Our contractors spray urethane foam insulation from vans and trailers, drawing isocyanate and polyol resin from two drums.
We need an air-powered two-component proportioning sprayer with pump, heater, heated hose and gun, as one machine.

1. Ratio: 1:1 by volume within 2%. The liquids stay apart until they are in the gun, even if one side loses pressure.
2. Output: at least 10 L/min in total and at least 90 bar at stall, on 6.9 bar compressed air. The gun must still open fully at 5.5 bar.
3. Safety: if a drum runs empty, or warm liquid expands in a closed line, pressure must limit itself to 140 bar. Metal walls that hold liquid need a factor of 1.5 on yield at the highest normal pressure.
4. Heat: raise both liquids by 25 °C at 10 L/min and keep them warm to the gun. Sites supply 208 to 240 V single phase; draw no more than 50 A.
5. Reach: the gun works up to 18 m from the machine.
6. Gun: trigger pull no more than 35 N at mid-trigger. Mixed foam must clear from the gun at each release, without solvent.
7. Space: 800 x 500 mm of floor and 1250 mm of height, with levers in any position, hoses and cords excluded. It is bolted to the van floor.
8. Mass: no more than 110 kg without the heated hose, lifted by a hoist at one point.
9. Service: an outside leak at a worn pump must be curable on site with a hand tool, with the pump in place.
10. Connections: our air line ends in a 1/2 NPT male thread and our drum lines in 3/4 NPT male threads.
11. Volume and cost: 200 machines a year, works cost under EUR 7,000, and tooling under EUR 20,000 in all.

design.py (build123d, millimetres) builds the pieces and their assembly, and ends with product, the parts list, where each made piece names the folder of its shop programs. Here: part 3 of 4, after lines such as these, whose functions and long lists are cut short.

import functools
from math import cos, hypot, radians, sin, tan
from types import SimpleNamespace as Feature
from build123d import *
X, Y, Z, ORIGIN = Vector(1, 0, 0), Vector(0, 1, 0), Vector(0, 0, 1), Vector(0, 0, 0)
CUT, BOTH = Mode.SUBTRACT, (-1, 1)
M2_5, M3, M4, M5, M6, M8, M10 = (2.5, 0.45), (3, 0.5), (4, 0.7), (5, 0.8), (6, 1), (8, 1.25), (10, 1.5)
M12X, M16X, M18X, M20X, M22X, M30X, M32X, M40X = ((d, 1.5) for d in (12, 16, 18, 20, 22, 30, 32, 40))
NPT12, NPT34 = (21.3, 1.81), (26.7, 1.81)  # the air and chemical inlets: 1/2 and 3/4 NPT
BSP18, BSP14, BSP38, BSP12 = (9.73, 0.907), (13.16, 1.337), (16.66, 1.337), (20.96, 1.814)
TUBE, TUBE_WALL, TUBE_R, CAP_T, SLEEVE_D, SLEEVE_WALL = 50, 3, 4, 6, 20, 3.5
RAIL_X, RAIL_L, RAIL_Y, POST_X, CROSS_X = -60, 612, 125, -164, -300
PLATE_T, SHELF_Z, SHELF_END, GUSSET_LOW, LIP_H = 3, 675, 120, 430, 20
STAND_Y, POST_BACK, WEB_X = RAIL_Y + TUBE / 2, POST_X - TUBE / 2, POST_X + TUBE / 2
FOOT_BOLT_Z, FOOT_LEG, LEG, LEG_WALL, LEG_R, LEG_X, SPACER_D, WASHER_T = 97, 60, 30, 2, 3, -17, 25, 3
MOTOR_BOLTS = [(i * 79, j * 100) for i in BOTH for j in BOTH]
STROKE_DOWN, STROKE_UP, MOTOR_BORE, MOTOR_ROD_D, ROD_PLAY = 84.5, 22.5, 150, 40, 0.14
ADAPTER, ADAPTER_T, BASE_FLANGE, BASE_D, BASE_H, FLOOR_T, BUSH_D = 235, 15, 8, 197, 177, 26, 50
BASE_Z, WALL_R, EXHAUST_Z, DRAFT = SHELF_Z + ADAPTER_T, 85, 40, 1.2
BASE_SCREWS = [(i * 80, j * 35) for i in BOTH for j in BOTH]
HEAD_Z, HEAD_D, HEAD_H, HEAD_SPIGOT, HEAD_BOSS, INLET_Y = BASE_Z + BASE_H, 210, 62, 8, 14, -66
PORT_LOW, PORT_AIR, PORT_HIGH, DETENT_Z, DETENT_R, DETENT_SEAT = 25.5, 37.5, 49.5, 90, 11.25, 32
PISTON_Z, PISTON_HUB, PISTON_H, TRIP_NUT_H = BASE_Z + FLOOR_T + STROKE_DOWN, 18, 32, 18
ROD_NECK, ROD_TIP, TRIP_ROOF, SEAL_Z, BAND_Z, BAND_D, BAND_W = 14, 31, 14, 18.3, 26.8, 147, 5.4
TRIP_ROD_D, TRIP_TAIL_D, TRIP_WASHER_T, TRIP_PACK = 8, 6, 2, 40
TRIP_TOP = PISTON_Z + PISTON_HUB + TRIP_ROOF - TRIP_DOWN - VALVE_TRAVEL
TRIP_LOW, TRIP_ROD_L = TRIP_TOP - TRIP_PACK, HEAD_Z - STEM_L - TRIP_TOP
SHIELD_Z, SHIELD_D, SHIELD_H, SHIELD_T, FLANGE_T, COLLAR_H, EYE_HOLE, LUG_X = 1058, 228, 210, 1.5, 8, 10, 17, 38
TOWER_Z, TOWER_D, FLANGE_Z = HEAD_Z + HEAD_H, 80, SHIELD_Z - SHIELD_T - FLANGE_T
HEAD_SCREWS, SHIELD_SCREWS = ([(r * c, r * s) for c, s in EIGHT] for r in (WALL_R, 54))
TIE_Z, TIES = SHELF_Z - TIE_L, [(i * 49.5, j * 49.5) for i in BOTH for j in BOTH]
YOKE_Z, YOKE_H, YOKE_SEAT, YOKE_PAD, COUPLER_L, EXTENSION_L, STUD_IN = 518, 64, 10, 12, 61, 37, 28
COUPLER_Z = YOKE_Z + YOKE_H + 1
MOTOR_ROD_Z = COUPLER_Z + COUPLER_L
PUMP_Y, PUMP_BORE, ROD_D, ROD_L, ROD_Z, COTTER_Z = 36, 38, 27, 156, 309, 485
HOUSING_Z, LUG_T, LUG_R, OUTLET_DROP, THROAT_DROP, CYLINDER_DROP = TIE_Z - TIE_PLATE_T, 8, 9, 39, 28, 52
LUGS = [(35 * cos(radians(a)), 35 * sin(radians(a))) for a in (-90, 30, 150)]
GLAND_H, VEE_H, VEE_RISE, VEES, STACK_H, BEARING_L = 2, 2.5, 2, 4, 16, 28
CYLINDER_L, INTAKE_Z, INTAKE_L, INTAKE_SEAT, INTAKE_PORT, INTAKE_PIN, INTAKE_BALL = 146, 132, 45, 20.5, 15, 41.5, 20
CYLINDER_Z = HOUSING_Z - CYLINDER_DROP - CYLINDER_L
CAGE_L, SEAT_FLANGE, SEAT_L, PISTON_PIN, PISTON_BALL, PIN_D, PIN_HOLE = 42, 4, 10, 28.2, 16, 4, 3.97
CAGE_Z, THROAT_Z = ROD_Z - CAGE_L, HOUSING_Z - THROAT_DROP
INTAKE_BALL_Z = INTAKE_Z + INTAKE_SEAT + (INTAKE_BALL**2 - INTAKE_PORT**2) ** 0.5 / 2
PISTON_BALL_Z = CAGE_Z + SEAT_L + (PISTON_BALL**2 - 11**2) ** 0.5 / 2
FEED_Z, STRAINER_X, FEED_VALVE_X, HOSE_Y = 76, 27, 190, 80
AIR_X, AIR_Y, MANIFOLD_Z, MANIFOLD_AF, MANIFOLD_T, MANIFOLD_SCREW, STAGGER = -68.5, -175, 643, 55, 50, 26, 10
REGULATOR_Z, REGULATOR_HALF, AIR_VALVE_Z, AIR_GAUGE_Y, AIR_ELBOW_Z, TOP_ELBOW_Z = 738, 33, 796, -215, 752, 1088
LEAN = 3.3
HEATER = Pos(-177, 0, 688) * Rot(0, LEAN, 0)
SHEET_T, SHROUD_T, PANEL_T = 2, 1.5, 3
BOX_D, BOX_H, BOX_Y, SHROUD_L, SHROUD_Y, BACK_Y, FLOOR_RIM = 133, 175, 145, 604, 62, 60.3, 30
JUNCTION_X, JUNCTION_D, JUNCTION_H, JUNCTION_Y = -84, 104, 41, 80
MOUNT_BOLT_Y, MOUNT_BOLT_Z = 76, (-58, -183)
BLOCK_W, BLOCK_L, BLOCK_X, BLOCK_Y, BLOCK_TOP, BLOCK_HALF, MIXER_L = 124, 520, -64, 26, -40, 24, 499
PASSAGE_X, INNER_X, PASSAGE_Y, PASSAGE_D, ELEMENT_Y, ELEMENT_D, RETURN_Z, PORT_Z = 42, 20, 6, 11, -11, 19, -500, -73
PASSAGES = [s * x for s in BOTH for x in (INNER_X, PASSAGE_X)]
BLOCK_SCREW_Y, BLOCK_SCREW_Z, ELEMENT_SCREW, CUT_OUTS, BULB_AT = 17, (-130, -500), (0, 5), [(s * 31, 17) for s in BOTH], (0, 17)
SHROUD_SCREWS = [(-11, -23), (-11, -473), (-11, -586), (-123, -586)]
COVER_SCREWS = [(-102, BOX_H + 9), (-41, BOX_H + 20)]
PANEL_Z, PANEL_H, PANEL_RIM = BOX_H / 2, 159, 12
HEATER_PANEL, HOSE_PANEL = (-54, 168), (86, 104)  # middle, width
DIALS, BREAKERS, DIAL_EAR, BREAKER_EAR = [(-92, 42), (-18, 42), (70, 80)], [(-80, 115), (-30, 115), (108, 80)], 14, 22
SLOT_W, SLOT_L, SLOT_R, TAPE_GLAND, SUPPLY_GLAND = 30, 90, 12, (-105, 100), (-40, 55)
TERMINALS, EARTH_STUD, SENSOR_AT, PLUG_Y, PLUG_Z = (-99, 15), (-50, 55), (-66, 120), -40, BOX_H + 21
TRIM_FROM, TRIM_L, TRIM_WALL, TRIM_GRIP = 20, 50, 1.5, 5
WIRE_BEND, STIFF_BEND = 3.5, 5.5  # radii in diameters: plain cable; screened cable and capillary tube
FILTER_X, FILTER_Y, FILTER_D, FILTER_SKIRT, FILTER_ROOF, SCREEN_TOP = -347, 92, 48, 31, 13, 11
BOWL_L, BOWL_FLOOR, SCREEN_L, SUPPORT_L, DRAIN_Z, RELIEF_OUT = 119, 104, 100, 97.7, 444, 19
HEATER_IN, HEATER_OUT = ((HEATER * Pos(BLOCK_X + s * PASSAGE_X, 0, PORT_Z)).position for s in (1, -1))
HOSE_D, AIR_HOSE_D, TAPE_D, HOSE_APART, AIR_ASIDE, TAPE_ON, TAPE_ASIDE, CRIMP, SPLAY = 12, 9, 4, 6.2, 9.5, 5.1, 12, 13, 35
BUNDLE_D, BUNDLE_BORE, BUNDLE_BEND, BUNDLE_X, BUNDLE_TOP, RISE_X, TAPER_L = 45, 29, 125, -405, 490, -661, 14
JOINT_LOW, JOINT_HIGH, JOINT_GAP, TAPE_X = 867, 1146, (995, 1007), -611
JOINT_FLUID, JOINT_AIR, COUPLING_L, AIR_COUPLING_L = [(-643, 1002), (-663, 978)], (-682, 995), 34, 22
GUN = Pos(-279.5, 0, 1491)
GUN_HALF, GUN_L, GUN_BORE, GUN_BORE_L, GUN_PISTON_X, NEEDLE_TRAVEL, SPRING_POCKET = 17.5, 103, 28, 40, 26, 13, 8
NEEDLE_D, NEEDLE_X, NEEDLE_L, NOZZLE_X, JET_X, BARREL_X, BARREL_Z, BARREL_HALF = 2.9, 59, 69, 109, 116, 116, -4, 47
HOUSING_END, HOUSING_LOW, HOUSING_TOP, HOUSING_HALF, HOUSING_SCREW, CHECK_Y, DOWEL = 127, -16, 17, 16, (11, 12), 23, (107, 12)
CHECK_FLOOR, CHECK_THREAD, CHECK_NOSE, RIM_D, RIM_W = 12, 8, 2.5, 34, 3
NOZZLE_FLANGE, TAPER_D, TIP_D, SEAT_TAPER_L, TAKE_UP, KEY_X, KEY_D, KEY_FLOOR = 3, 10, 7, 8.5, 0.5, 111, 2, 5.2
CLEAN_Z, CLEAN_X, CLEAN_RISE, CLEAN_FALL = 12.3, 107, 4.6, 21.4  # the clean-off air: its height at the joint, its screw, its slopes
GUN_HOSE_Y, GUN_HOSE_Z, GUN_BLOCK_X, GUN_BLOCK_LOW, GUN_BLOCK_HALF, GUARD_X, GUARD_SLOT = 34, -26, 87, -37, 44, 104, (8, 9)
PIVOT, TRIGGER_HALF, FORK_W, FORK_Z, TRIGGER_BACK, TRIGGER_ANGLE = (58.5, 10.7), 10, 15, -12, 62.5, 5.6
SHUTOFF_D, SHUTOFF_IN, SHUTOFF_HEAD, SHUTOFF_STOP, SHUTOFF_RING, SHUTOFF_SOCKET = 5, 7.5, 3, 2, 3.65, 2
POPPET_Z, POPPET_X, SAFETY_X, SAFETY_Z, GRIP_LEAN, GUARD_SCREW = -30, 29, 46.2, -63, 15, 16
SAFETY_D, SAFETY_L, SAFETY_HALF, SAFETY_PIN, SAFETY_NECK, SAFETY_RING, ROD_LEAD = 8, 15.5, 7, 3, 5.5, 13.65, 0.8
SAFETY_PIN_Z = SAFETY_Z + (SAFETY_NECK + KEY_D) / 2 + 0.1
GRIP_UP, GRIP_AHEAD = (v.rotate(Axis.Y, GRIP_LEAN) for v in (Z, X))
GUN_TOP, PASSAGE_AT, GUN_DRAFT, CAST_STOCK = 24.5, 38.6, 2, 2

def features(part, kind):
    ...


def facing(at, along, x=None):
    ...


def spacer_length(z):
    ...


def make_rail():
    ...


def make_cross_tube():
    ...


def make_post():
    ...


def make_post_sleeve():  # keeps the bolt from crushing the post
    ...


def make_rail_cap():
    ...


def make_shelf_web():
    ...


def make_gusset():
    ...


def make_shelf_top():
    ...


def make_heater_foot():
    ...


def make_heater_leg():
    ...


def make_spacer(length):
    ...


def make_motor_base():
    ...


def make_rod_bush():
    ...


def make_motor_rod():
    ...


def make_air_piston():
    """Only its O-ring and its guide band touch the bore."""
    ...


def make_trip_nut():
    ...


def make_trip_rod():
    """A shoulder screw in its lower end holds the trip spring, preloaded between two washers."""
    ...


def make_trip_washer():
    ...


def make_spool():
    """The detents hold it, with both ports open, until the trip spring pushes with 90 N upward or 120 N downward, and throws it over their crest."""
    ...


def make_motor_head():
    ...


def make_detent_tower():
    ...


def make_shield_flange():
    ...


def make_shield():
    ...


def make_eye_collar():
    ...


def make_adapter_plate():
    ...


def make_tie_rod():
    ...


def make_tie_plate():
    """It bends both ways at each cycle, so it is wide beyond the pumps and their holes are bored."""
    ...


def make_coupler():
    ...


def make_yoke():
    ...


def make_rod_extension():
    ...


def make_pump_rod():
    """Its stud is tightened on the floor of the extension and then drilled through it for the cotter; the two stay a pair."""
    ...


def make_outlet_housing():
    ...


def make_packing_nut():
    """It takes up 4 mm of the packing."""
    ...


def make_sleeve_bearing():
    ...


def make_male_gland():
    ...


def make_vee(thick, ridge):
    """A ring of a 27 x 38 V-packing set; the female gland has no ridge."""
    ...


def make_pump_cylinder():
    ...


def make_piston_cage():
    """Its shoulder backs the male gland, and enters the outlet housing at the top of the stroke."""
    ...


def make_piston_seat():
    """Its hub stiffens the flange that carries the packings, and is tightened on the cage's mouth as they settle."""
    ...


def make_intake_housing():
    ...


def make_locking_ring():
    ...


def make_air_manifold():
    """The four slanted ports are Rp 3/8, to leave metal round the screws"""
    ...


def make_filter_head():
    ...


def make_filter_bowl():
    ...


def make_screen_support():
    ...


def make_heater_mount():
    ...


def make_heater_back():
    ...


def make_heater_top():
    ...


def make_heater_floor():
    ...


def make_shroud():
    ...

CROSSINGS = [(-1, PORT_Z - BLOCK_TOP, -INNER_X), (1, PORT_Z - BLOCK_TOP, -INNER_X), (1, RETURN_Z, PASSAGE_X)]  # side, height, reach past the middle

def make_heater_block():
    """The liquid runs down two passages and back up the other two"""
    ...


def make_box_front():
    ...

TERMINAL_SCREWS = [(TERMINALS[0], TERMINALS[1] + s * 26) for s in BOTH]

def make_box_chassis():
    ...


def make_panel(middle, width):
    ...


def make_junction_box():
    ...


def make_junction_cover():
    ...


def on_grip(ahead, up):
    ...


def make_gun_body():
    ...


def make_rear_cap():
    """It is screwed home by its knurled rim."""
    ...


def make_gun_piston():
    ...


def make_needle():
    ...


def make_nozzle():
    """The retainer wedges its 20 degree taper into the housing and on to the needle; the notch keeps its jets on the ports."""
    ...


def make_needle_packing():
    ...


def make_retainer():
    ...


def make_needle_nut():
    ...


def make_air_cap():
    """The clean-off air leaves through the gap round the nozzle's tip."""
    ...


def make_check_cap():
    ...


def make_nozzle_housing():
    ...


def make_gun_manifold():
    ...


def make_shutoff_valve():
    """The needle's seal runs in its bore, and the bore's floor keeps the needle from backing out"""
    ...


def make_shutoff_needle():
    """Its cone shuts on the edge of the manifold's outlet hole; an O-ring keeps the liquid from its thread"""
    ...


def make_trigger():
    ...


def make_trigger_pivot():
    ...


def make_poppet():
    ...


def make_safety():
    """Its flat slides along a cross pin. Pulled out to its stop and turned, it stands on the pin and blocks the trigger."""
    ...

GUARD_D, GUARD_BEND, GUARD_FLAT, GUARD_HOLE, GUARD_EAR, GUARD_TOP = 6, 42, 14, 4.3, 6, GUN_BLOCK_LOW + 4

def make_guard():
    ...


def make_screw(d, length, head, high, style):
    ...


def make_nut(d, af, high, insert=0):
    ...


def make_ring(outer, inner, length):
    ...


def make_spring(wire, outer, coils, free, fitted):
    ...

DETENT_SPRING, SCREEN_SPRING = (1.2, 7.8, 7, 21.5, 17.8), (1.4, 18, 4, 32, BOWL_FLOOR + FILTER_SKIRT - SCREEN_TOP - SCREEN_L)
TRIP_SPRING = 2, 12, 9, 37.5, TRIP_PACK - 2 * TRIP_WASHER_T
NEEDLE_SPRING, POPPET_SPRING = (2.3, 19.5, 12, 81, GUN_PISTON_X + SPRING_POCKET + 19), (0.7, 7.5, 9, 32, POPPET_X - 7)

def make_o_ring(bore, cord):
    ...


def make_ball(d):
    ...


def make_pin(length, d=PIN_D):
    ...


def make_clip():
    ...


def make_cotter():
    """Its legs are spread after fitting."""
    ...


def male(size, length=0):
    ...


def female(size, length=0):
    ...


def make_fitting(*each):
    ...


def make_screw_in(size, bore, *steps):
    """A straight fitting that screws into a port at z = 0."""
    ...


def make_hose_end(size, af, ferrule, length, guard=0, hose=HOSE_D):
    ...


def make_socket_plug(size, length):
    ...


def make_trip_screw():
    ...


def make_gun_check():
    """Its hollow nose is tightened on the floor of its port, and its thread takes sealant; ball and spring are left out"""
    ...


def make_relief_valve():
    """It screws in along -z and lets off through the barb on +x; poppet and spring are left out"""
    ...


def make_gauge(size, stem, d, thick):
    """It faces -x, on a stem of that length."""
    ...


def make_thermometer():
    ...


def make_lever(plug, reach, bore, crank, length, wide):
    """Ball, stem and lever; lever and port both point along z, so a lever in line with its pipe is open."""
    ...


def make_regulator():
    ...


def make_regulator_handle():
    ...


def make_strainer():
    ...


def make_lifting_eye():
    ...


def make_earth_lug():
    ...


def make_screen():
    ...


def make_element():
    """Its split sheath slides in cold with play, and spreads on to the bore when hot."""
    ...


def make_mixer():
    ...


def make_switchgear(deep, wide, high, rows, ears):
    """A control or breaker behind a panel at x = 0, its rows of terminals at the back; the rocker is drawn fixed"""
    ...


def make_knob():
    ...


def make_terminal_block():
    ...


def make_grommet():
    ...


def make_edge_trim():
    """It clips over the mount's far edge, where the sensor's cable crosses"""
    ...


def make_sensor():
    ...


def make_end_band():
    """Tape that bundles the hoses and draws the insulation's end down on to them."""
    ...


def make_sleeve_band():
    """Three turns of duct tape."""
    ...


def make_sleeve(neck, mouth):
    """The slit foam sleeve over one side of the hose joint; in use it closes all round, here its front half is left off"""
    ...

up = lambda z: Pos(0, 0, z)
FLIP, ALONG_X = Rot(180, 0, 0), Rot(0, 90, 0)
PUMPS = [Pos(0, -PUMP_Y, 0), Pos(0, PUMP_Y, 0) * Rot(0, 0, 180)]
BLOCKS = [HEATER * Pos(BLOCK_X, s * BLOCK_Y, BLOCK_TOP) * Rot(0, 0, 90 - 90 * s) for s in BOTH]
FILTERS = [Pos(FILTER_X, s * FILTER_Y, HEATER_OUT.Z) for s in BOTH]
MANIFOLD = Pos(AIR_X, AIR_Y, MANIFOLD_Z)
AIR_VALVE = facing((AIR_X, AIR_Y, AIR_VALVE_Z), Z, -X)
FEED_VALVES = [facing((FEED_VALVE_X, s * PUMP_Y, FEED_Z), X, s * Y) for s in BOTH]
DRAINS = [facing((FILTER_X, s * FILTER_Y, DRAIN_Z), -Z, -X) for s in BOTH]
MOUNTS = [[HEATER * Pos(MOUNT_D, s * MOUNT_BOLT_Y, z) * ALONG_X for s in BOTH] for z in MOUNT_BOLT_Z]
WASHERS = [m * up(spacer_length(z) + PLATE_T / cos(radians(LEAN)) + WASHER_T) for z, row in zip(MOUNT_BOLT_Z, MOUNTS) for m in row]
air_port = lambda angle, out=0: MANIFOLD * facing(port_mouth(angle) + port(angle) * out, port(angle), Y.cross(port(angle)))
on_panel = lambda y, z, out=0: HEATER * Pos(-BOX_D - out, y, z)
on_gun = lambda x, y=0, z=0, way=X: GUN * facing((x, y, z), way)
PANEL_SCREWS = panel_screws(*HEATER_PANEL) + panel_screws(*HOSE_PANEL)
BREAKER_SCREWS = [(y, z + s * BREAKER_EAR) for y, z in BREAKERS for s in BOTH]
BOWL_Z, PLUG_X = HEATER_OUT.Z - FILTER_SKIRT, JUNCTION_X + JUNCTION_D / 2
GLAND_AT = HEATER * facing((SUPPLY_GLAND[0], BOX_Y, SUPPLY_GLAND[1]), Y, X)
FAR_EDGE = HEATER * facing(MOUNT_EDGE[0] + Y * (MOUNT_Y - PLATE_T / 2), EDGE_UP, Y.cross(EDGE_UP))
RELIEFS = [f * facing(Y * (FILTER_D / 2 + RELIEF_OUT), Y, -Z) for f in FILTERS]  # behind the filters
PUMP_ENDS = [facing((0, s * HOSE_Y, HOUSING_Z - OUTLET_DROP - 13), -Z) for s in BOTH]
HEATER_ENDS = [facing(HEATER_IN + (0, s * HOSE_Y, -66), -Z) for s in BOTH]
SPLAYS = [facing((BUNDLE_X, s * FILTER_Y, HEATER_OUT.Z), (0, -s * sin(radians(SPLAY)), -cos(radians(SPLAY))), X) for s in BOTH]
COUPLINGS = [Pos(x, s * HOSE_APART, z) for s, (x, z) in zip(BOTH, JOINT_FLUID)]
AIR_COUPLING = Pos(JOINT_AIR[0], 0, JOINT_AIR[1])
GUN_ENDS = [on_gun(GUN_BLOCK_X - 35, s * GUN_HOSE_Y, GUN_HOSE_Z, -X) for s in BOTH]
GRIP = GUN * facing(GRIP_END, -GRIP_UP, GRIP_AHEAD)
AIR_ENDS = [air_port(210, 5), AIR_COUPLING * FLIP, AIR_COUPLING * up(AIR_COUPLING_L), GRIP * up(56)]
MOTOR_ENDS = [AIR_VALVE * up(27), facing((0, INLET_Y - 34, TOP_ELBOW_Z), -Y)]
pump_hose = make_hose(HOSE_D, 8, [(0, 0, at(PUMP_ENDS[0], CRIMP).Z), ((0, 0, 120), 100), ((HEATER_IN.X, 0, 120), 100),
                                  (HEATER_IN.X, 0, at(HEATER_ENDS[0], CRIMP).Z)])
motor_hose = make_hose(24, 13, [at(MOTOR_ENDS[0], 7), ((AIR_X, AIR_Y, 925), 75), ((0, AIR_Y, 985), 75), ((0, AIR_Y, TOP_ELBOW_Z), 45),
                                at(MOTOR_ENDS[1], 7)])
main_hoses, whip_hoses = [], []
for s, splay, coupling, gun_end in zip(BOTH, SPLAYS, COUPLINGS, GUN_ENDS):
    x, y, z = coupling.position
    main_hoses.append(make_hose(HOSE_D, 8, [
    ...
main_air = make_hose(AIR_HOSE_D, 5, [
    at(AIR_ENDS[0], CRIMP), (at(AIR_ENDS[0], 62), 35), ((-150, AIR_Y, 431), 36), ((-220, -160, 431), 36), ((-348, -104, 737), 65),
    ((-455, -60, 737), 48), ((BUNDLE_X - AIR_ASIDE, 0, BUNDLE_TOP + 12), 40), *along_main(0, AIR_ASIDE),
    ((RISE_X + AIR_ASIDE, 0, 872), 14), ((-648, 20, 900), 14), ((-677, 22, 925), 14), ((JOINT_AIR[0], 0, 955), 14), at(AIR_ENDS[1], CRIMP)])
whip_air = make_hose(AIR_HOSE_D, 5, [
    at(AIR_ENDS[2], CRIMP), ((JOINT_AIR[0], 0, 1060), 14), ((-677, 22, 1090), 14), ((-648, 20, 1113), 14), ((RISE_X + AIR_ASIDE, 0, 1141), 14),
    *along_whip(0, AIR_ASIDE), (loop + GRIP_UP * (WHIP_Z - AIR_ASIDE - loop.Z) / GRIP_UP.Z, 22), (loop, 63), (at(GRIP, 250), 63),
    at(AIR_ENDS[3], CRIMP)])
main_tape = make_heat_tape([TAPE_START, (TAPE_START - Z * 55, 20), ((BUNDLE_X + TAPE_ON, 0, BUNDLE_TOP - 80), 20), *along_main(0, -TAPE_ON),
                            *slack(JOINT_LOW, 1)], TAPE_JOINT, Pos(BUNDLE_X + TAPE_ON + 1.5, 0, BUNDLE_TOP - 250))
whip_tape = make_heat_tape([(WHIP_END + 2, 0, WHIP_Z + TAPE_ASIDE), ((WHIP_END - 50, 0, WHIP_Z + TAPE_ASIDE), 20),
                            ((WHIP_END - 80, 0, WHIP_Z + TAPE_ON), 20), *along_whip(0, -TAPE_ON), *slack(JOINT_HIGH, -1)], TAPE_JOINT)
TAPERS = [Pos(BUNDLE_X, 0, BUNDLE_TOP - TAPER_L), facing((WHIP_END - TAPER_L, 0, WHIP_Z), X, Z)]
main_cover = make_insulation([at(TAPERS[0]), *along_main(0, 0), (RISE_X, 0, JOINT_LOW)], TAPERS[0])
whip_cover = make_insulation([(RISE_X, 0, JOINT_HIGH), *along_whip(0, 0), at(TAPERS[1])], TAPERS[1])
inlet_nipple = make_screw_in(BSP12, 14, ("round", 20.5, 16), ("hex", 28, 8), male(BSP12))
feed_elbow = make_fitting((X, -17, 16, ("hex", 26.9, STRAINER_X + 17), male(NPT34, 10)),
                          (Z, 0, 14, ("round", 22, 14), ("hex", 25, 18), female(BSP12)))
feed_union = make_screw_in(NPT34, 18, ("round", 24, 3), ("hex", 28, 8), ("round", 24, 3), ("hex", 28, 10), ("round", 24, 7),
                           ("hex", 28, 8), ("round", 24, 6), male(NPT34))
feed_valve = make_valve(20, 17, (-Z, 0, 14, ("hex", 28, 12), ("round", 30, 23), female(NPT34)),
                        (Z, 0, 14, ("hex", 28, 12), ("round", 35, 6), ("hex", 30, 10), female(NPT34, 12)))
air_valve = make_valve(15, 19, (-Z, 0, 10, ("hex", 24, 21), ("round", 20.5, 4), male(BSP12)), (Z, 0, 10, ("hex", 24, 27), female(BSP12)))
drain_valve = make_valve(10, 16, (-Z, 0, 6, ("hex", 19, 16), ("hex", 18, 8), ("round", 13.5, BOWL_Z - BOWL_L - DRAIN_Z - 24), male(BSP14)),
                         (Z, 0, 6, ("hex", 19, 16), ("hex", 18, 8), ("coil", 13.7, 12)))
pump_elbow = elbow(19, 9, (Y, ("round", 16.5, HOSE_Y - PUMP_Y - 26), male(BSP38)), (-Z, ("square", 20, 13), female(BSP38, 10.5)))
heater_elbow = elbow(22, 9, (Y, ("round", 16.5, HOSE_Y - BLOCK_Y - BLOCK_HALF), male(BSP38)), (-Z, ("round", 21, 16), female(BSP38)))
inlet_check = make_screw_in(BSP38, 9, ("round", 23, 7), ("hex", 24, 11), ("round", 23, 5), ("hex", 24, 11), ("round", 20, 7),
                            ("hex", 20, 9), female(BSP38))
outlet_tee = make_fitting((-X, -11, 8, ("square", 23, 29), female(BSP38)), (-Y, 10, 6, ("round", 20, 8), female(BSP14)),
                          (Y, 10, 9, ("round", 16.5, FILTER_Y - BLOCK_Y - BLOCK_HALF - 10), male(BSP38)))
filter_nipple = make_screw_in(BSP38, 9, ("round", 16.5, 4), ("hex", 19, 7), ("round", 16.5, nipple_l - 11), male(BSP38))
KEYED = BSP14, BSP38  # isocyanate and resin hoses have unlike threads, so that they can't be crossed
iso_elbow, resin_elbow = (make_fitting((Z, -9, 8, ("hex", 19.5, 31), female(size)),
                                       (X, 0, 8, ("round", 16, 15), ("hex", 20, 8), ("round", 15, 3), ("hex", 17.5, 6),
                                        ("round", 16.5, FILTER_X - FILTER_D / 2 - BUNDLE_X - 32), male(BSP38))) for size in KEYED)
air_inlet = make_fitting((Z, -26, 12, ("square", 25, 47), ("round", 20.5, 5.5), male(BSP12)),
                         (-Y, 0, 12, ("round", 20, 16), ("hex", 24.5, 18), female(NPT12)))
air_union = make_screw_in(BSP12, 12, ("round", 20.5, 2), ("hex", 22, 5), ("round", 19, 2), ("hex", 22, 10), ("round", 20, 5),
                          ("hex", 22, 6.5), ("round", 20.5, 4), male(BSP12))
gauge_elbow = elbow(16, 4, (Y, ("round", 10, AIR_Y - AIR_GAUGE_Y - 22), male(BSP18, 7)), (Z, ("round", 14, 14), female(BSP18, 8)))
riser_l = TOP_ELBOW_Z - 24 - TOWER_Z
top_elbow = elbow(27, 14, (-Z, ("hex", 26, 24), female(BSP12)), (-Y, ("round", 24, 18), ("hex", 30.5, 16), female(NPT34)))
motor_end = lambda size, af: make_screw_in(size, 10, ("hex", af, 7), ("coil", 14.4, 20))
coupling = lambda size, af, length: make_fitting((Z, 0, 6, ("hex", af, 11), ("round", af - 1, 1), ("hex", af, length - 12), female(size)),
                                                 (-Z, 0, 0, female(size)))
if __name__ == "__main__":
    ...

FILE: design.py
    iso_union, resin_union = (make_screw_in(BSP14, 6, ("round", 13, 4), ("hex", 16, 5), ("round", 12, 6), ("hex", af, 8), ("round", af - 1, 2),
                                            ("hex", af, 10), female(size)) for size, af in zip(KEYED, (19, 20)))
    gun_coupler = make_screw_in(BSP14, 5, ("hex", 14, 6), ("round", 12, 3), ("round", 22, 16), ("round", 13, 9), ("hex", 15, 7),
                                ("round", 12, 5), ("hex", 15.5, 10), female(BSP14, 9))
    gland = lambda size, af, bore: make_fitting((-Z, 0, bore, male(size, 8)), (Z, 0, bore, ("hex", af, 3.5), ("round", size[0], 2), ("hex", af, 10),
                                                                              ("cone", (af, size[0]), 6)))
    sensor_plug = make_fitting((-Z, 0, 5, male(M12X, 8)), (Z, 0, 5, ("round", 14, 16), ("round", 16, 11), ("cone", (16, 10), 4), ("round", 10, 10)))
    cut_out = make_fitting((-Z, 0, 0, male(M4, 6)), (Z, 0, 0, ("hex", 15, 3), ("round", 15, 9)))
    riser = make_screw_in(BSP12, 15, ("round", 21.3, riser_l), male(BSP12))
    square_plug = make_screw_in(BSP38, 0, ("round", 17, 2), ("square", 12, 9))
    bushing = make_screw_in(BSP38, 8, ("hex", 19.5, 5), female(BSP14))
    quick_coupler = make_screw_in(BSP14, 0, ("round", 13, 5), ("hex", 15, 8), ("coil", 17, 12), ("round", 15, 7), ("socket", 8, 18))
    supply_nut = make_fitting((Z, 0, 0, ("hex", 38, 5), female(M32X, 5)))
    pump_end = make_hose_end(BSP38, 17.5, 15, 4, 44)
    heater_end = make_hose_end(BSP38, 17.5, 15, 10)
    iso_long_end, resin_long_end = (make_hose_end(size, 17.5, 20, 36, 32) for size in KEYED)
    iso_guarded_end, resin_guarded_end = (make_hose_end(size, af, 16, 28, 22) for size, af in zip(KEYED, (15, 17.5)))
    iso_plain_end, resin_plain_end = (make_hose_end(size, af, 16, 28) for size, af in zip(KEYED, (15, 17.5)))
    air_end = make_hose_end(BSP14, 14.5, 13, 12, 0, AIR_HOSE_D)
    air_gauge = make_gauge(BSP18, 7, 45, 23)
    fluid_gauge = make_gauge(BSP18, 4, 42, 21)
    thermostat = make_switchgear(40, 34, 40, (1,), DIAL_EAR)
    controller = make_switchgear(40, 34, 40, (1, 0, -1), DIAL_EAR)
    breaker = make_switchgear(50, 30, 56, BOTH, BREAKER_EAR)
    valve_end = motor_end(BSP12, 22)
    top_end = motor_end(NPT34, 27)
    iso_coupling, resin_coupling = coupling(BSP14, 15.5, COUPLING_L), coupling(BSP38, 19.5, COUPLING_L)
    air_coupling = coupling(BSP14, 15, AIR_COUPLING_L)
    supply_gland = gland(M32X, 36, 21)
    tape_gland = gland(M12X, 15, 7)
    plug_18 = make_socket_plug(BSP18, 7)

    bolt_10, nut_10, nut_6 = make_screw(10, 40, 16, 6.4, "hex"), make_nut(10, 16, 8.4, 11.4), make_nut(6, 10, 5.2, 7)
    tapping, small_tapping = make_screw(4.2, 9.5, 8, 3.4, "tapping"), make_screw(3.5, 9.5, 6.6, 2.8, "tapping")

    sunk, cap_4, plug_14 = make_screw(3, 8, 6.7, 1.86, "sunk"), make_screw(4, 8, 7, 4, "cap"), make_socket_plug(BSP14, 10)
    STACKS = [p * up(THROAT_Z) for p in PUMPS] + [p * up(CAGE_Z + STACK_H) * FLIP for p in PUMPS]

    assembly = Compound(children=[
        *[Pos(RAIL_X, s * RAIL_Y, TUBE / 2) * ALONG_X * make_rail() for s in BOTH],  # Rail
        *[Pos(x, 0, TUBE / 2) * Rot(90, 0, 0) * make_cross_tube() for x in (POST_X, CROSS_X)],  # Cross tube
        *[facing((RAIL_X + i * RAIL_L / 2, j * RAIL_Y, TUBE / 2), i * X) * make_rail_cap() for i in BOTH for j in BOTH],  # Rail cap
        *[Pos(POST_X, s * RAIL_Y, TUBE) * make_post() for s in BOTH],  # Post

        *[facing((POST_BACK, s * RAIL_Y, FOOT_BOLT_Z), X) * make_post_sleeve() for s in BOTH],  # Post sleeve
        Pos(WEB_X, 0, SHELF_Z) * make_shelf_web(),  # Shelf web-1
        *[Pos(WEB_X, y, SHELF_Z) * make_gusset() for y in (PLATE_T - STAND_Y, STAND_Y)],  # Gusset
        up(SHELF_Z) * make_shelf_top(),  # Shelf top-1
        Pos(POST_BACK, 0, TUBE) * make_heater_foot(),  # Heater foot-1
        HEATER * Pos(LEG_X, 0, -SHROUD_L) * Rot(0, 180, 0) * make_heater_leg(),  # Heater leg-1
        *[facing((POST_BACK - PLATE_T, s * RAIL_Y, FOOT_BOLT_Z), -X) * make_screw(12, 70, 18, 7.5, "hex") for s in BOTH],  # Foot bolt
        *[facing((WEB_X, s * RAIL_Y, FOOT_BOLT_Z), X) * make_nut(12, 18, 10.8, 14.4) for s in BOTH],  # Foot nut

        up(BASE_Z) * make_motor_base(),  # Motor base-1
        up(BASE_Z) * make_rod_bush(),  # Rod bush-1
        up(BASE_Z + 13) * make_o_ring(40, 3),  # Rod seal-1
        up(MOTOR_ROD_Z) * make_motor_rod(),  # Motor rod-1
        up(PISTON_Z) * make_air_piston(),  # Air piston-1
        up(PISTON_Z + SEAL_Z) * make_o_ring(141, 5),  # Air piston seal-1
        up(PISTON_Z + BAND_Z - BAND_W / 2) * make_ring(MOTOR_BORE - 0.1, BAND_D, BAND_W),  # Guide band-1
        up(PISTON_Z + 8) * make_o_ring(20.5, 2),  # Hub seal-1
        up(PISTON_Z + PISTON_HUB) * make_trip_nut(),  # Trip nut-1
        up(TRIP_TOP) * make_trip_rod(),  # Trip rod-1
        *[up(z) * make_trip_washer() for z in (TRIP_TOP - TRIP_WASHER_T, TRIP_LOW)],  # Trip washer
        up(TRIP_LOW + TRIP_WASHER_T) * make_spring(*TRIP_SPRING),  # Trip spring-1
        up(TRIP_LOW) * FLIP * make_trip_screw(),  # Trip screw-1
        up(HEAD_Z) * make_motor_head(),  # Motor head-1
        up(HEAD_Z - 4) * make_o_ring(144, 3),  # Head seal-1
        up(HEAD_Z - 4) * make_o_ring(8, 1.5),  # Stem seal-1
        *[Pos(0, s * WALL_R, HEAD_Z - 0.6) * make_o_ring(12.5, 1.5) for s in BOTH],  # Passage seal
        *[Pos(x, y, TOWER_Z) * make_screw(10, 80, 16, 10, "cap") for x, y in HEAD_SCREWS],  # Head screw
        *[facing(way * (HEAD_D / 2 - 0.5) + Z * (HEAD_Z + z), way) * plug_14 for way, z in ((-Y, 11), (Y, PORT_LOW), (-Y, PORT_AIR), (X, PORT_HIGH))],  # Motor plug
        facing((0, 115.5, BASE_Z + FLOOR_T + 7), Y) * plug_14,  # Motor plug
        up(HEAD_Z) * make_spool(),  # Spool-1
        up(TOWER_Z) * make_detent_tower(),  # Detent tower-1
        *[Pos(s * DETENT_R, 0, HEAD_Z + DETENT_Z) * make_ball(8) for s in BOTH],  # Detent ball
        *[facing((s * DETENT_SEAT, 0, HEAD_Z + DETENT_Z), -s * X) * make_spring(*DETENT_SPRING) for s in BOTH],  # Detent spring
        *[facing((s * (DETENT_SEAT + 8), 0, HEAD_Z + DETENT_Z), s * X) * make_screw(10, 8, 0, 0, "set") for s in BOTH],  # Detent screw
        Pos(0, INLET_Y, TOWER_Z) * riser,  # Riser pipe-1
        up(FLANGE_Z) * make_shield_flange(),  # Shield flange-1
        up(SHIELD_Z) * make_shield(),  # Shield-1
        *[Pos(x, y, SHIELD_Z) * make_screw(6, 10, 10, 4, "hex") for x, y in SHIELD_SCREWS],  # Shield screw
        up(SHIELD_Z) * make_eye_collar(),  # Eye collar-1
        up(SHIELD_Z + COLLAR_H) * make_lifting_eye(),  # Lifting eye-1
        Pos(LUG_X, 0, SHIELD_Z) * make_earth_lug(),  # Earth lug-1
        Pos(0, INLET_Y, TOP_ELBOW_Z) * top_elbow,  # Motor elbow-1

        up(SHELF_Z) * make_adapter_plate(),  # Adapter plate-1
        *[Pos(x, y, SHELF_Z) * FLIP * bolt_10 for x, y in BASE_SCREWS],  # Base screw
        *[Pos(x, y, BASE_Z + BASE_FLANGE) * bolt_10 for x, y in MOTOR_BOLTS],  # Motor bolt
        *[Pos(x, y, SHELF_Z - PLATE_T) * FLIP * nut_10 for x, y in MOTOR_BOLTS],  # Motor nut
        *[Pos(x, y, TIE_Z) * make_tie_rod() for x, y in TIES],  # Tie rod
        up(HOUSING_Z) * make_tie_plate(),  # Tie plate-1
        *[Pos(x, y, HOUSING_Z) * FLIP * make_nut(12, 18, 10.8, 14.4) for x, y in TIES],  # Tie nut
        up(COUPLER_Z) * make_coupler(),  # Coupler-1
        up(COUPLER_Z - 1) * make_ring(30, 20.4, 1),  # Copper gasket-1
        up(YOKE_Z) * make_yoke(),  # Yoke-1
        *[p * up(YOKE_Z - EXTENSION_L) * make_rod_extension() for p in PUMPS],  # Rod extension
        *[p * up(YOKE_Z + YOKE_SEAT) * make_nut(14, 21, 12.8, 17) for p in PUMPS],  # Extension nut
        *[Pos(0, s * PUMP_Y, COTTER_Z) * ALONG_X * make_cotter() for s in BOTH],  # Cotter pin

        *[p * up(HOUSING_Z) * make_outlet_housing() for p in PUMPS],  # Outlet housing
        *[p * Pos(x, y, HOUSING_Z - LUG_T) * FLIP * make_screw(8, 20, 13, 5.3, "hex") for p in PUMPS for x, y in LUGS],  # Pump screw
        *[s * make_male_gland() for s in STACKS],  # Male gland
        *[s * up(GLAND_H + k * VEE_H) * make_vee(VEE_H, VEE_RISE) for s in STACKS for k in range(VEES)],  # V-packing
        *[s * up(GLAND_H + VEES * VEE_H) * make_vee(STACK_H - GLAND_H - VEES * VEE_H, 0) for s in STACKS],  # Female gland
        *[p * up(THROAT_Z + STACK_H) * make_packing_nut() for p in PUMPS],  # Packing nut
        *[p * up(THROAT_Z + STACK_H) * make_sleeve_bearing() for p in PUMPS],  # Sleeve bearing
        *[p * up(ROD_Z) * make_pump_rod() for p in PUMPS],  # Pump rod
        *[p * up(CAGE_Z) * make_piston_cage() for p in PUMPS],  # Piston cage
        *[p * up(CAGE_Z) * make_piston_seat() for p in PUMPS],  # Piston seat
        *[p * up(PISTON_BALL_Z) * make_ball(PISTON_BALL) for p in PUMPS],  # Piston ball
        *[p * facing((0, -13, CAGE_Z + PISTON_PIN), Y) * make_pin(26) for p in PUMPS],  # Piston pin
        *[p * up(CYLINDER_Z) * make_pump_cylinder() for p in PUMPS],  # Pump cylinder
        *[p * up(CYLINDER_Z + CYLINDER_L + 0.58) * make_o_ring(39, 1.5) for p in PUMPS],  # Cylinder seal
        *[p * up(INTAKE_Z) * make_intake_housing() for p in PUMPS],  # Intake housing
        *[p * up(CYLINDER_Z + 4.25) * make_o_ring(33, 2.5) for p in PUMPS],  # Intake seal
        *[p * up(INTAKE_BALL_Z) * make_ball(INTAKE_BALL) for p in PUMPS],  # Intake ball
        *[p * facing((0, -18, INTAKE_Z + INTAKE_PIN), Y) * make_pin(36) for p in PUMPS],  # Intake pin
        *[p * up(INTAKE_Z) * make_locking_ring() for p in PUMPS],  # Locking ring
        *[p * up(INTAKE_Z) * FLIP * inlet_nipple for p in PUMPS],  # Inlet nipple
        *[Pos(0, s * PUMP_Y, FEED_Z) * feed_elbow for s in BOTH],  # Feed elbow
        *[Pos(STRAINER_X + 41.5, s * PUMP_Y, FEED_Z) * Rot(45 + 45 * s, 0, 0) * make_strainer() for s in BOTH],  # Strainer
        *[facing((STRAINER_X + 83, s * PUMP_Y, FEED_Z), X) * feed_union for s in BOTH],  # Feed union
        *[v * feed_valve for v in FEED_VALVES],  # Feed valve
        *[facing(v.position, Z, s * Y) * make_lever(20, 17, 14, 8, 100, 14) for s, v in zip(BOTH, FEED_VALVES)],  # Feed lever
        *[p * Pos(0, PUMP_Y - HOSE_Y, HOUSING_Z - OUTLET_DROP) * pump_elbow for p in PUMPS],  # Pump elbow

        MANIFOLD * make_air_manifold(),  # Air manifold-1
        *[MANIFOLD * facing((s * MANIFOLD_SCREW, -MANIFOLD_T / 2, 0), -Y) * make_screw(6, 65, 10, 4, "hex") for s in BOTH],  # Manifold screw
        *[MANIFOLD * facing((s * MANIFOLD_SCREW, MANIFOLD_T / 2 + PLATE_T, 0), Y) * nut_6 for s in BOTH],  # Manifold nut
        *[air_port(angle) * square_plug for angle in (30, 330)],  # Manifold plug
        *[air_port(angle) * bushing for angle in (150, 210)],  # Bushing
        air_port(150, 5) * quick_coupler,  # Quick coupler-1
        MANIFOLD * up(-54) * air_inlet,  # Air inlet-1
        air_port(90) * air_union,  # Air union-1
        Pos(AIR_X, AIR_Y, REGULATOR_Z) * make_regulator(),  # Regulator-1
        Pos(AIR_X, AIR_Y, REGULATOR_Z) * make_regulator_handle(),  # Regulator handle-1
        Pos(AIR_X, AIR_GAUGE_Y, AIR_ELBOW_Z) * gauge_elbow,  # Gauge elbow-1
        Pos(AIR_X, AIR_GAUGE_Y, AIR_ELBOW_Z + 14) * air_gauge,  # Air gauge-1
        AIR_VALVE * air_valve,  # Air valve-1
        AIR_VALVE * make_lever(15, 19, 10, 15, 81, 14),  # Air lever-1
        MOTOR_ENDS[0] * valve_end,  # Valve hose end-1
        MOTOR_ENDS[1] * top_end,  # Motor hose end-1
        Location() * motor_hose,  # Motor hose-1

        HEATER * make_heater_mount(),  # Heater mount-1
        *[m * make_spacer(spacer_length(MOUNT_BOLT_Z[0])) for m in MOUNTS[0]],  # Upper spacer
        *[m * make_spacer(spacer_length(MOUNT_BOLT_Z[1])) for m in MOUNTS[1]],  # Lower spacer
        *[w * Rot(0, 180, 0) * make_spacer(WASHER_T) for w in WASHERS],  # Bevel washer
        *[m * up(-PLATE_T) * FLIP * bolt_10 for m in MOUNTS[0]],  # Upper mount bolt
        *[m * up(-PLATE_T) * FLIP * make_screw(10, 45, 16, 6.4, "hex") for m in MOUNTS[1]],  # Lower mount bolt
        *[w * nut_10 for w in WASHERS],  # Mount nut
        HEATER * make_heater_back(),  # Heater back-1
        HEATER * make_heater_top(),  # Heater top-1
        HEATER * up(-SHROUD_L) * make_heater_floor(),  # Heater floor-1
        HEATER * make_shroud(),  # Shroud-1
        *[HEATER * facing((x, s * SHROUD_Y, z), s * Y) * Rot(0, 0, 40) * tapping for s in BOTH for x, z in SHROUD_SCREWS],  # Shroud screw
        *[b * make_heater_block() for b in BLOCKS],  # Heater block
        *[HEATER * facing((x, s * (BLOCK_Y + BLOCK_SCREW_Y), z), X) * make_screw(6, 12, 10, 6, "cap") for x, z in zip((PLATE_T, 0), BLOCK_SCREW_Z) for s in BOTH],  # Block screw
        *[b * facing((x, PASSAGE_Y, z), way) * plug_14 for b in BLOCKS for z, way in ((0, Z), (-BLOCK_L, -Z)) for x in PASSAGES],  # Block plug
        *[b * facing((s * (BLOCK_W / 2 - 0.5), PASSAGE_Y, z), s * X) * plug_18 for b in BLOCKS for s, z, _ in CROSSINGS],  # Crossing plug
        *[b * Pos(x, PASSAGE_Y, (MIXER_L - BLOCK_L) / 2) * make_mixer() for b in BLOCKS for x in PASSAGES],  # Mixer insert
        *[b * Pos(0, ELEMENT_Y, 0) * make_element() for b in BLOCKS],  # Heating element
        *[b * Pos(*ELEMENT_SCREW, 1.5) * cap_4 for b in BLOCKS],  # Element screw
        *[b * Pos(x, y) * cut_out for b in BLOCKS for x, y in CUT_OUTS],  # Thermal cut-out
        HEATER * make_box_chassis(),  # Box chassis-1
        HEATER * make_box_front(),  # Box front-1
        on_panel(HEATER_PANEL[0], PANEL_Z) * make_panel(*HEATER_PANEL),  # Heater panel-1
        on_panel(HOSE_PANEL[0], PANEL_Z) * make_panel(*HOSE_PANEL),  # Hose panel-1

        *[on_panel(y, z, PANEL_T) * Rot(0, -90, 0) * sunk for y, z in PANEL_SCREWS],  # Panel screw
        *[on_panel(y, z) * thermostat for y, z in DIALS[:2]],  # Thermostat
        *[on_panel(y, z, PANEL_T) * Rot(0, -90, 0) * make_knob() for y, z in DIALS[:2]],  # Dial knob
        on_panel(*DIALS[2]) * controller,  # Hose controller-1

        on_panel(*DIALS[2], PANEL_T) * Rot(0, -90, 0) * make_knob(),  # Controller knob-1
        *[on_panel(y, z + s * DIAL_EAR, PANEL_T) * Rot(0, -90, 0) * make_screw(4, 8, 9, 2.48, "sunk") for y, z in DIALS for s in BOTH],  # Dial screw
        *[on_panel(y, z) * breaker for y, z in BREAKERS[:2]],  # Breaker
        on_panel(*BREAKERS[2]) * breaker,  # Ground-fault breaker-1
        *[on_panel(y, z, PANEL_T) * Rot(0, -90, 0) * sunk for y, z in BREAKER_SCREWS],  # Breaker screw
        HEATER * Pos(JUNCTION_X, 0, BOX_H) * make_junction_box(),  # Junction box-1
        HEATER * Pos(JUNCTION_X, 0, BOX_H) * make_junction_cover(),  # Junction cover-1
        *[HEATER * facing((x, s * JUNCTION_Y, z), s * Y) * small_tapping for s in BOTH for x, z in COVER_SCREWS],  # Cover screw
        HEATER * Pos(*TERMINALS, BOX_H + SHEET_T) * make_terminal_block(),  # Terminal block-1
        *[HEATER * Pos(x, y, BOX_H + SHEET_T + 3) * make_screw(4.2, 13, 8, 3.4, "tapping") for x, y in TERMINAL_SCREWS],  # Terminal screw
        HEATER * Pos(*EARTH_STUD, BOX_H - SHEET_T) * FLIP * make_screw(5, 16, 8, 3.5, "hex"),  # Earth stud-1
        *[HEATER * Pos(*EARTH_STUD, BOX_H + SHEET_T + z) * make_nut(5, 8, 4.7) for z in (0, 5.7)],  # Earth nut
        HEATER * Pos(*EARTH_STUD, BOX_H + SHEET_T + 4.7) * make_ring(10, 5.3, 1),  # Earth terminal-1
        *[HEATER * Pos(BLOCK_X, 0, z) * make_grommet() for z in (BOX_H, 0)],  # Grommet
        FAR_EDGE * up(TRIM_FROM) * make_edge_trim(),  # Edge trim-1
        GLAND_AT * supply_gland,  # Supply gland-1
        GLAND_AT * up(-SHEET_T) * FLIP * supply_nut,  # Supply gland nut-1
        HEATER * Pos(*TAPE_GLAND, 0) * FLIP * tape_gland,  # Tape gland-1
        HEATER * facing((PLUG_X, PLUG_Y, PLUG_Z), X) * sensor_plug,  # Sensor plug-1
        *[HEATER * place * make_nut(12, 18, 6) for place in (Pos(*TAPE_GLAND, SHEET_T), facing((PLUG_X - SHEET_T, PLUG_Y, PLUG_Z), -X))],  # Gland nut
        HEATER * Pos(SENSOR_AT[0], BOX_Y, SENSOR_AT[1]) * make_sensor(),  # Ambient sensor-1
        HEATER * facing((SENSOR_AT[0], BOX_Y + 2, SENSOR_AT[1]), Y) * tapping,  # Sensor screw-1

        *[Pos(HEATER_IN + s * HOSE_Y * Y) * Rot(0, 0, 90 + 90 * s) * heater_elbow for s in BOTH],  # Heater elbow
        *[facing(HEATER_IN + (0, s * HOSE_Y, -16), -Z) * inlet_check for s in BOTH],  # Inlet check valve
        *[Pos(HEATER_OUT + s * FILTER_Y * Y) * Rot(90 + 90 * s, 0, 0) * outlet_tee for s in BOTH],  # Outlet tee
        *[facing(HEATER_OUT + s * (FILTER_Y + 18) * Y, s * Y, Z) * make_thermometer() for s in BOTH],  # Thermometer
        *[f * facing(X * FILTER_D / 2, X) * filter_nipple for f in FILTERS],  # Filter nipple
        *[f * make_filter_head() for f in FILTERS],  # Filter head
        *[f * up(12) * fluid_gauge for f in FILTERS],  # Fluid gauge
        *[r * make_relief_valve() for r in RELIEFS],  # Relief valve
        *[r * facing(X * 13, X) * make_ring(12, 8, 170) for r in RELIEFS],  # Relief tube
        *[f * up(-FILTER_SKIRT) * make_filter_bowl() for f in FILTERS],  # Filter bowl
        *[f * up(14.4 - FILTER_SKIRT) * make_o_ring(32, 2) for f in FILTERS],  # Bowl seal
        *[f * up(-SCREEN_TOP - SCREEN_L) * make_screen() for f in FILTERS],  # Filter screen
        *[f * up(2 - SCREEN_TOP - SCREEN_L) * make_screen_support() for f in FILTERS],  # Screen support
        *[f * up(-FILTER_SKIRT - BOWL_FLOOR) * make_spring(*SCREEN_SPRING) for f in FILTERS],  # Screen spring
        *[d * drain_valve for d in DRAINS],  # Drain valve
        *[d * make_lever(10, 16, 6, 4, 40, 11) for d in DRAINS],  # Drain lever
        SPLAYS[0] * iso_elbow,  # ISO outlet elbow-1
        SPLAYS[1] * resin_elbow,  # Resin outlet elbow-1

        *[e * pump_end for e in PUMP_ENDS],  # Pump hose end
        *[e * heater_end for e in HEATER_ENDS],  # Heater hose end
        *[Pos(0, s * HOSE_Y, 0) * pump_hose for s in BOTH],  # Pump hose
        *[e * iso_long_end for e in (SPLAYS[0] * up(22), GUN_ENDS[0])],  # ISO long hose end
        *[e * resin_long_end for e in (SPLAYS[1] * up(22), GUN_ENDS[1])],  # Resin long hose end
        COUPLINGS[0] * iso_coupling,  # ISO coupling-1
        COUPLINGS[1] * resin_coupling,  # Resin coupling-1
        AIR_COUPLING * air_coupling,  # Air coupling-1
        COUPLINGS[0] * up(COUPLING_L) * iso_guarded_end,  # ISO guarded hose end-1
        COUPLINGS[1] * FLIP * resin_guarded_end,  # Resin guarded hose end-1
        COUPLINGS[0] * FLIP * iso_plain_end,  # ISO plain hose end-1
        COUPLINGS[1] * up(COUPLING_L) * resin_plain_end,  # Resin plain hose end-1
        *[e * air_end for e in AIR_ENDS],  # Air hose end
        Location() * main_hoses[0],  # Main ISO hose-1
        Location() * main_hoses[1],  # Main resin hose-1
        Location() * main_air,  # Main air hose-1
        Location() * main_tape,  # Main heat tape-1
        Location() * main_cover,  # Main insulation-1
        Location() * whip_hoses[0],  # Whip ISO hose-1
        Location() * whip_hoses[1],  # Whip resin hose-1
        Location() * whip_air,  # Whip air hose-1
        Location() * whip_tape,  # Whip heat tape-1
        Location() * whip_cover,  # Whip insulation-1
        Pos(RISE_X, 0, JOINT_LOW) * make_sleeve(JOINT_LOW, JOINT_GAP[0]),  # Lower joint sleeve-1
        Pos(RISE_X, 0, JOINT_HIGH) * make_sleeve(JOINT_HIGH, JOINT_GAP[1]),  # Upper joint sleeve-1
        *[t * make_end_band() for t in TAPERS],  # End band
        *[p * make_sleeve_band() for p in (Pos(RISE_X, 0, JOINT_LOW), Pos(RISE_X, 0, JOINT_HIGH) * Rot(0, 180, 0))],  # Sleeve band

        GUN * make_gun_body(),  # Gun body-1
        on_gun(0, way=-X) * make_rear_cap(),  # Rear cap-1
        on_gun(GUN_PISTON_X) * make_gun_piston(),  # Gun piston-1
        on_gun(GUN_PISTON_X + 5) * make_o_ring(23, 2.5),  # Gun piston seal-1
        on_gun(GUN_PISTON_X + 30) * make_o_ring(5.5, 1.5),  # Gun rod seal-1
        on_gun(-19) * make_spring(*NEEDLE_SPRING),  # Needle spring-1
        on_gun(NEEDLE_X) * make_needle(),  # Needle-1
        GUN * make_nozzle_housing(),  # Nozzle housing-1
        *[on_gun(HOUSING_END - 19, s * HOUSING_SCREW[0], HOUSING_SCREW[1]) * make_screw(4, 12, 7, 4, "cap") for s in BOTH],  # Housing screw
        GUN * Pos(NOZZLE_X, 0, 0) * ALONG_X * make_nozzle(),  # Nozzle-1
        on_gun(KEY_X, 0, -KEY_FLOOR - 0.15, -Z) * make_pin(10, KEY_D),  # Nozzle key-1
        on_gun(GUN_L + 0.38, 0, CLEAN_Z) * make_o_ring(5, 1),  # Clean-off seal-1
        on_gun(CLEAN_X, 0, HOUSING_TOP - 0.2, Z) * make_screw(3, 6, 0, 0, "set"),  # Clean-off screw-1
        *[on_gun(DOWEL[0], s * DOWEL[1], HOUSING_LOW - 3.5, Z) * make_pin(8, 3) for s in BOTH],  # Manifold dowel
        on_gun(NOZZLE_X + 2.5, way=-X) * make_needle_packing(),  # Needle packing-1
        on_gun(NOZZLE_X - 21) * make_retainer(),  # Retainer-1
        on_gun(NOZZLE_X - 37) * make_needle_nut(),  # Needle nut-1
        on_gun(HOUSING_END) * make_air_cap(),  # Air cap-1
        *[GUN * facing((BARREL_X, s * BARREL_HALF, BARREL_Z), s * Y, X) * make_check_cap() for s in BOTH],  # Check cap
        *[on_gun(BARREL_X, s * (BARREL_HALF - 1), BARREL_Z, Y) * make_o_ring(12.5, 1.6) for s in BOTH],  # Check cap seal
        *[on_gun(BARREL_X, s * (CHECK_FLOOR + CHECK_NOSE + CHECK_THREAD), BARREL_Z, s * Y) * make_gun_check() for s in BOTH],  # Gun check valve
        GUN * make_gun_manifold(),  # Gun manifold-1
        *[on_gun(BARREL_X, s * GUN_HOSE_Y, HOUSING_LOW - 0.6, Z) * make_o_ring(6, 1.5) for s in BOTH],  # Manifold seal
        on_gun(117, 0, GUN_BLOCK_LOW + 7, -Z) * make_screw(5, 20, 8.5, 5, "cap"),  # Gun manifold screw-1
        *[on_gun(BARREL_X, s * GUN_HOSE_Y, GUN_BLOCK_LOW, -Z) * make_shutoff_valve() for s in BOTH],  # Shutoff valve
        *[on_gun(BARREL_X, s * GUN_HOSE_Y, GUN_BLOCK_LOW, -Z) * make_shutoff_needle() for s in BOTH],  # Shutoff needle
        *[on_gun(BARREL_X, s * GUN_HOSE_Y, GUN_BLOCK_LOW + 0.38, Z) * make_o_ring(8, 1) for s in BOTH],  # Shutoff seal
        *[on_gun(BARREL_X, s * GUN_HOSE_Y, GUN_BLOCK_LOW + SHUTOFF_RING, Z) * make_o_ring(3.5, 1) for s in BOTH],  # Shutoff stem seal
        on_gun(GUN_BLOCK_X, -GUN_HOSE_Y, GUN_HOSE_Z, -X) * iso_union,  # ISO gun union-1
        on_gun(GUN_BLOCK_X, GUN_HOSE_Y, GUN_HOSE_Z, -X) * resin_union,  # Resin gun union-1
        GUN * make_trigger(),  # Trigger-1
        on_gun(PIVOT[0], -TRIGGER_HALF - 0.1, PIVOT[1], -Y) * make_trigger_pivot(),  # Trigger pivot-1
        on_gun(PIVOT[0], TRIGGER_HALF + 0.12, PIVOT[1], Y) * make_clip(),  # Pivot clip-1
        on_gun(POPPET_X, 0, POPPET_Z) * make_poppet(),  # Poppet-1
        on_gun(7, 0, POPPET_Z) * make_spring(*POPPET_SPRING),  # Poppet spring-1
        on_gun(0, 0, POPPET_Z, -X) * plug_18,  # Poppet plug-1
        on_gun(PASSAGE_AT, 0, GUN_TOP - 0.2, Z) * make_screw(5, 5, 0, 0, "set"),  # Passage screw-1
        GUN * facing((SAFETY_X, 0, SAFETY_Z), X, Z) * make_safety(),  # Safety-1
        on_gun(SAFETY_X - SAFETY_RING, 0, SAFETY_Z) * make_o_ring(6, 1),  # Safety friction ring-1
        on_gun(SAFETY_X - SAFETY_PIN, -SAFETY_HALF, SAFETY_PIN_Z, Y) * make_pin(2 * SAFETY_HALF, KEY_D),  # Safety pin-1
        GUN * make_guard(),  # Trigger guard-1
        GUN * facing(on_grip(GUARD_SCREW, -0.4 * GUARD_D), -GRIP_UP) * cap_4,  # Guard screw-1

        GRIP * gun_coupler,  # Gun air coupler-1
    ])

    def threads(part):
        found = [{"male": t.male, "d": t.d, "pitch": t.pitch, "from": t.start, "to": t.end} for t in features(part, "thread")]
        return {"threads": found} if found else {}

    def made(material, finish, parts):
        return {name: {"folder": name.lower().replace(" ", "_"), "material": material, "finish": finish, **threads(part)} for name, part in parts.items()}

    def bought(material, finish, parts, **more):
        return {name: {"bought": sold_as, "material": material, "finish": finish, **threads(part), **more} for name, (sold_as, part) in parts.items()}

    def copies(name, *numbers):
        return [f"{name}-{k}" for k in numbers or (1,)]

    def put(name, way=None, travel=0, *numbers):
        """One step; the way in is a direction with its travel, or a list of moves."""
        how = {"path": way} if isinstance(way, list) else {"from": way, "travel": travel} if way else {}
        return {"put": [name] if name[0] == "@" else copies(name, *numbers), **how}

    def pair(name, way, travel):
        """Both copies, each from its own side."""
        return [put(name, Vector(way.X, s * way.Y, way.Z), travel, k) for k, s in zip((1, 2), BOTH)]

    def unit(fixed, moving, way, travel, k=1):
        return {"put": [f"{fixed}-{k}", f"{moving}-{k}"], "from": way, "travel": travel}

    def valve(name, way, travel, k=1):
        return unit(f"{name} valve", f"{name} lever", way, travel, k)

    def laid(name, how="threaded", *numbers):
        return {"put": copies(name, *numbers), "in_place": how}

    def group(name, steps, way, travel):
        return [{"group": name, "steps": steps}, put("@" + name, way, travel)]

    def wire(d, finish, *points, bend=WIRE_BEND):
        """A cable that runs straight from corner to corner, and round each on a radius of `bend` diameters."""
        ways = [(b - a).normalized() for a, b in zip(points, points[1:])]
        route = [(points[0], ways[0])]
        for corner, a, b in zip(points[1:], ways, ways[1:]):
            lead = bend * d * tan(radians(a.get_angle(b)) / 2)
            route += [(corner - a * lead, a), (corner + b * lead, b)]
        return {"d": d, "finish": finish, "through": [["frame", p, way] for p, way in [*route, (points[-1], ways[-1])]]}

    def slide(name, on, point, axis, low, high, **more):
        return {"name": name, "type": "slide", "on": on, "moves": name, "at": point, "axis": axis, "range": [low, high], **more}

    def hinge(name, point, axis, low, high, holds_by):
        return {"name": name, "type": "hinge", "on": "frame", "moves": name, "at": point, "axis": axis, "range": [low, high], "holds_by": holds_by}

    def screw(name, point, axis, pitch, low, high):
        """Its range is given in mm."""
        return {"name": name, "type": "screw", "on": "frame", "moves": name, "at": point, "axis": axis, "pitch": pitch,
                "range": [360 * low / pitch, 360 * high / pitch]}

    def stops(joint, copy, *ends):
        return [{"joint": joint, "at": value, "between": [copy, other]} for value, other in ends]

    heater = lambda *point: (HEATER * Pos(*point)).position
    gun = lambda *point: (GUN * Pos(*point)).position
    BACK, RISE = X.rotate(Axis.Y, LEAN), Z.rotate(Axis.Y, LEAN)  # the heater's own directions
    TWO, FOUR, ALL_EIGHT = (range(1, n + 1) for n in (2, 4, 8))
    INTAKE_LIFT = INTAKE_Z + INTAKE_PIN - PIN_D / 2 - INTAKE_BALL / 2 - INTAKE_BALL_Z
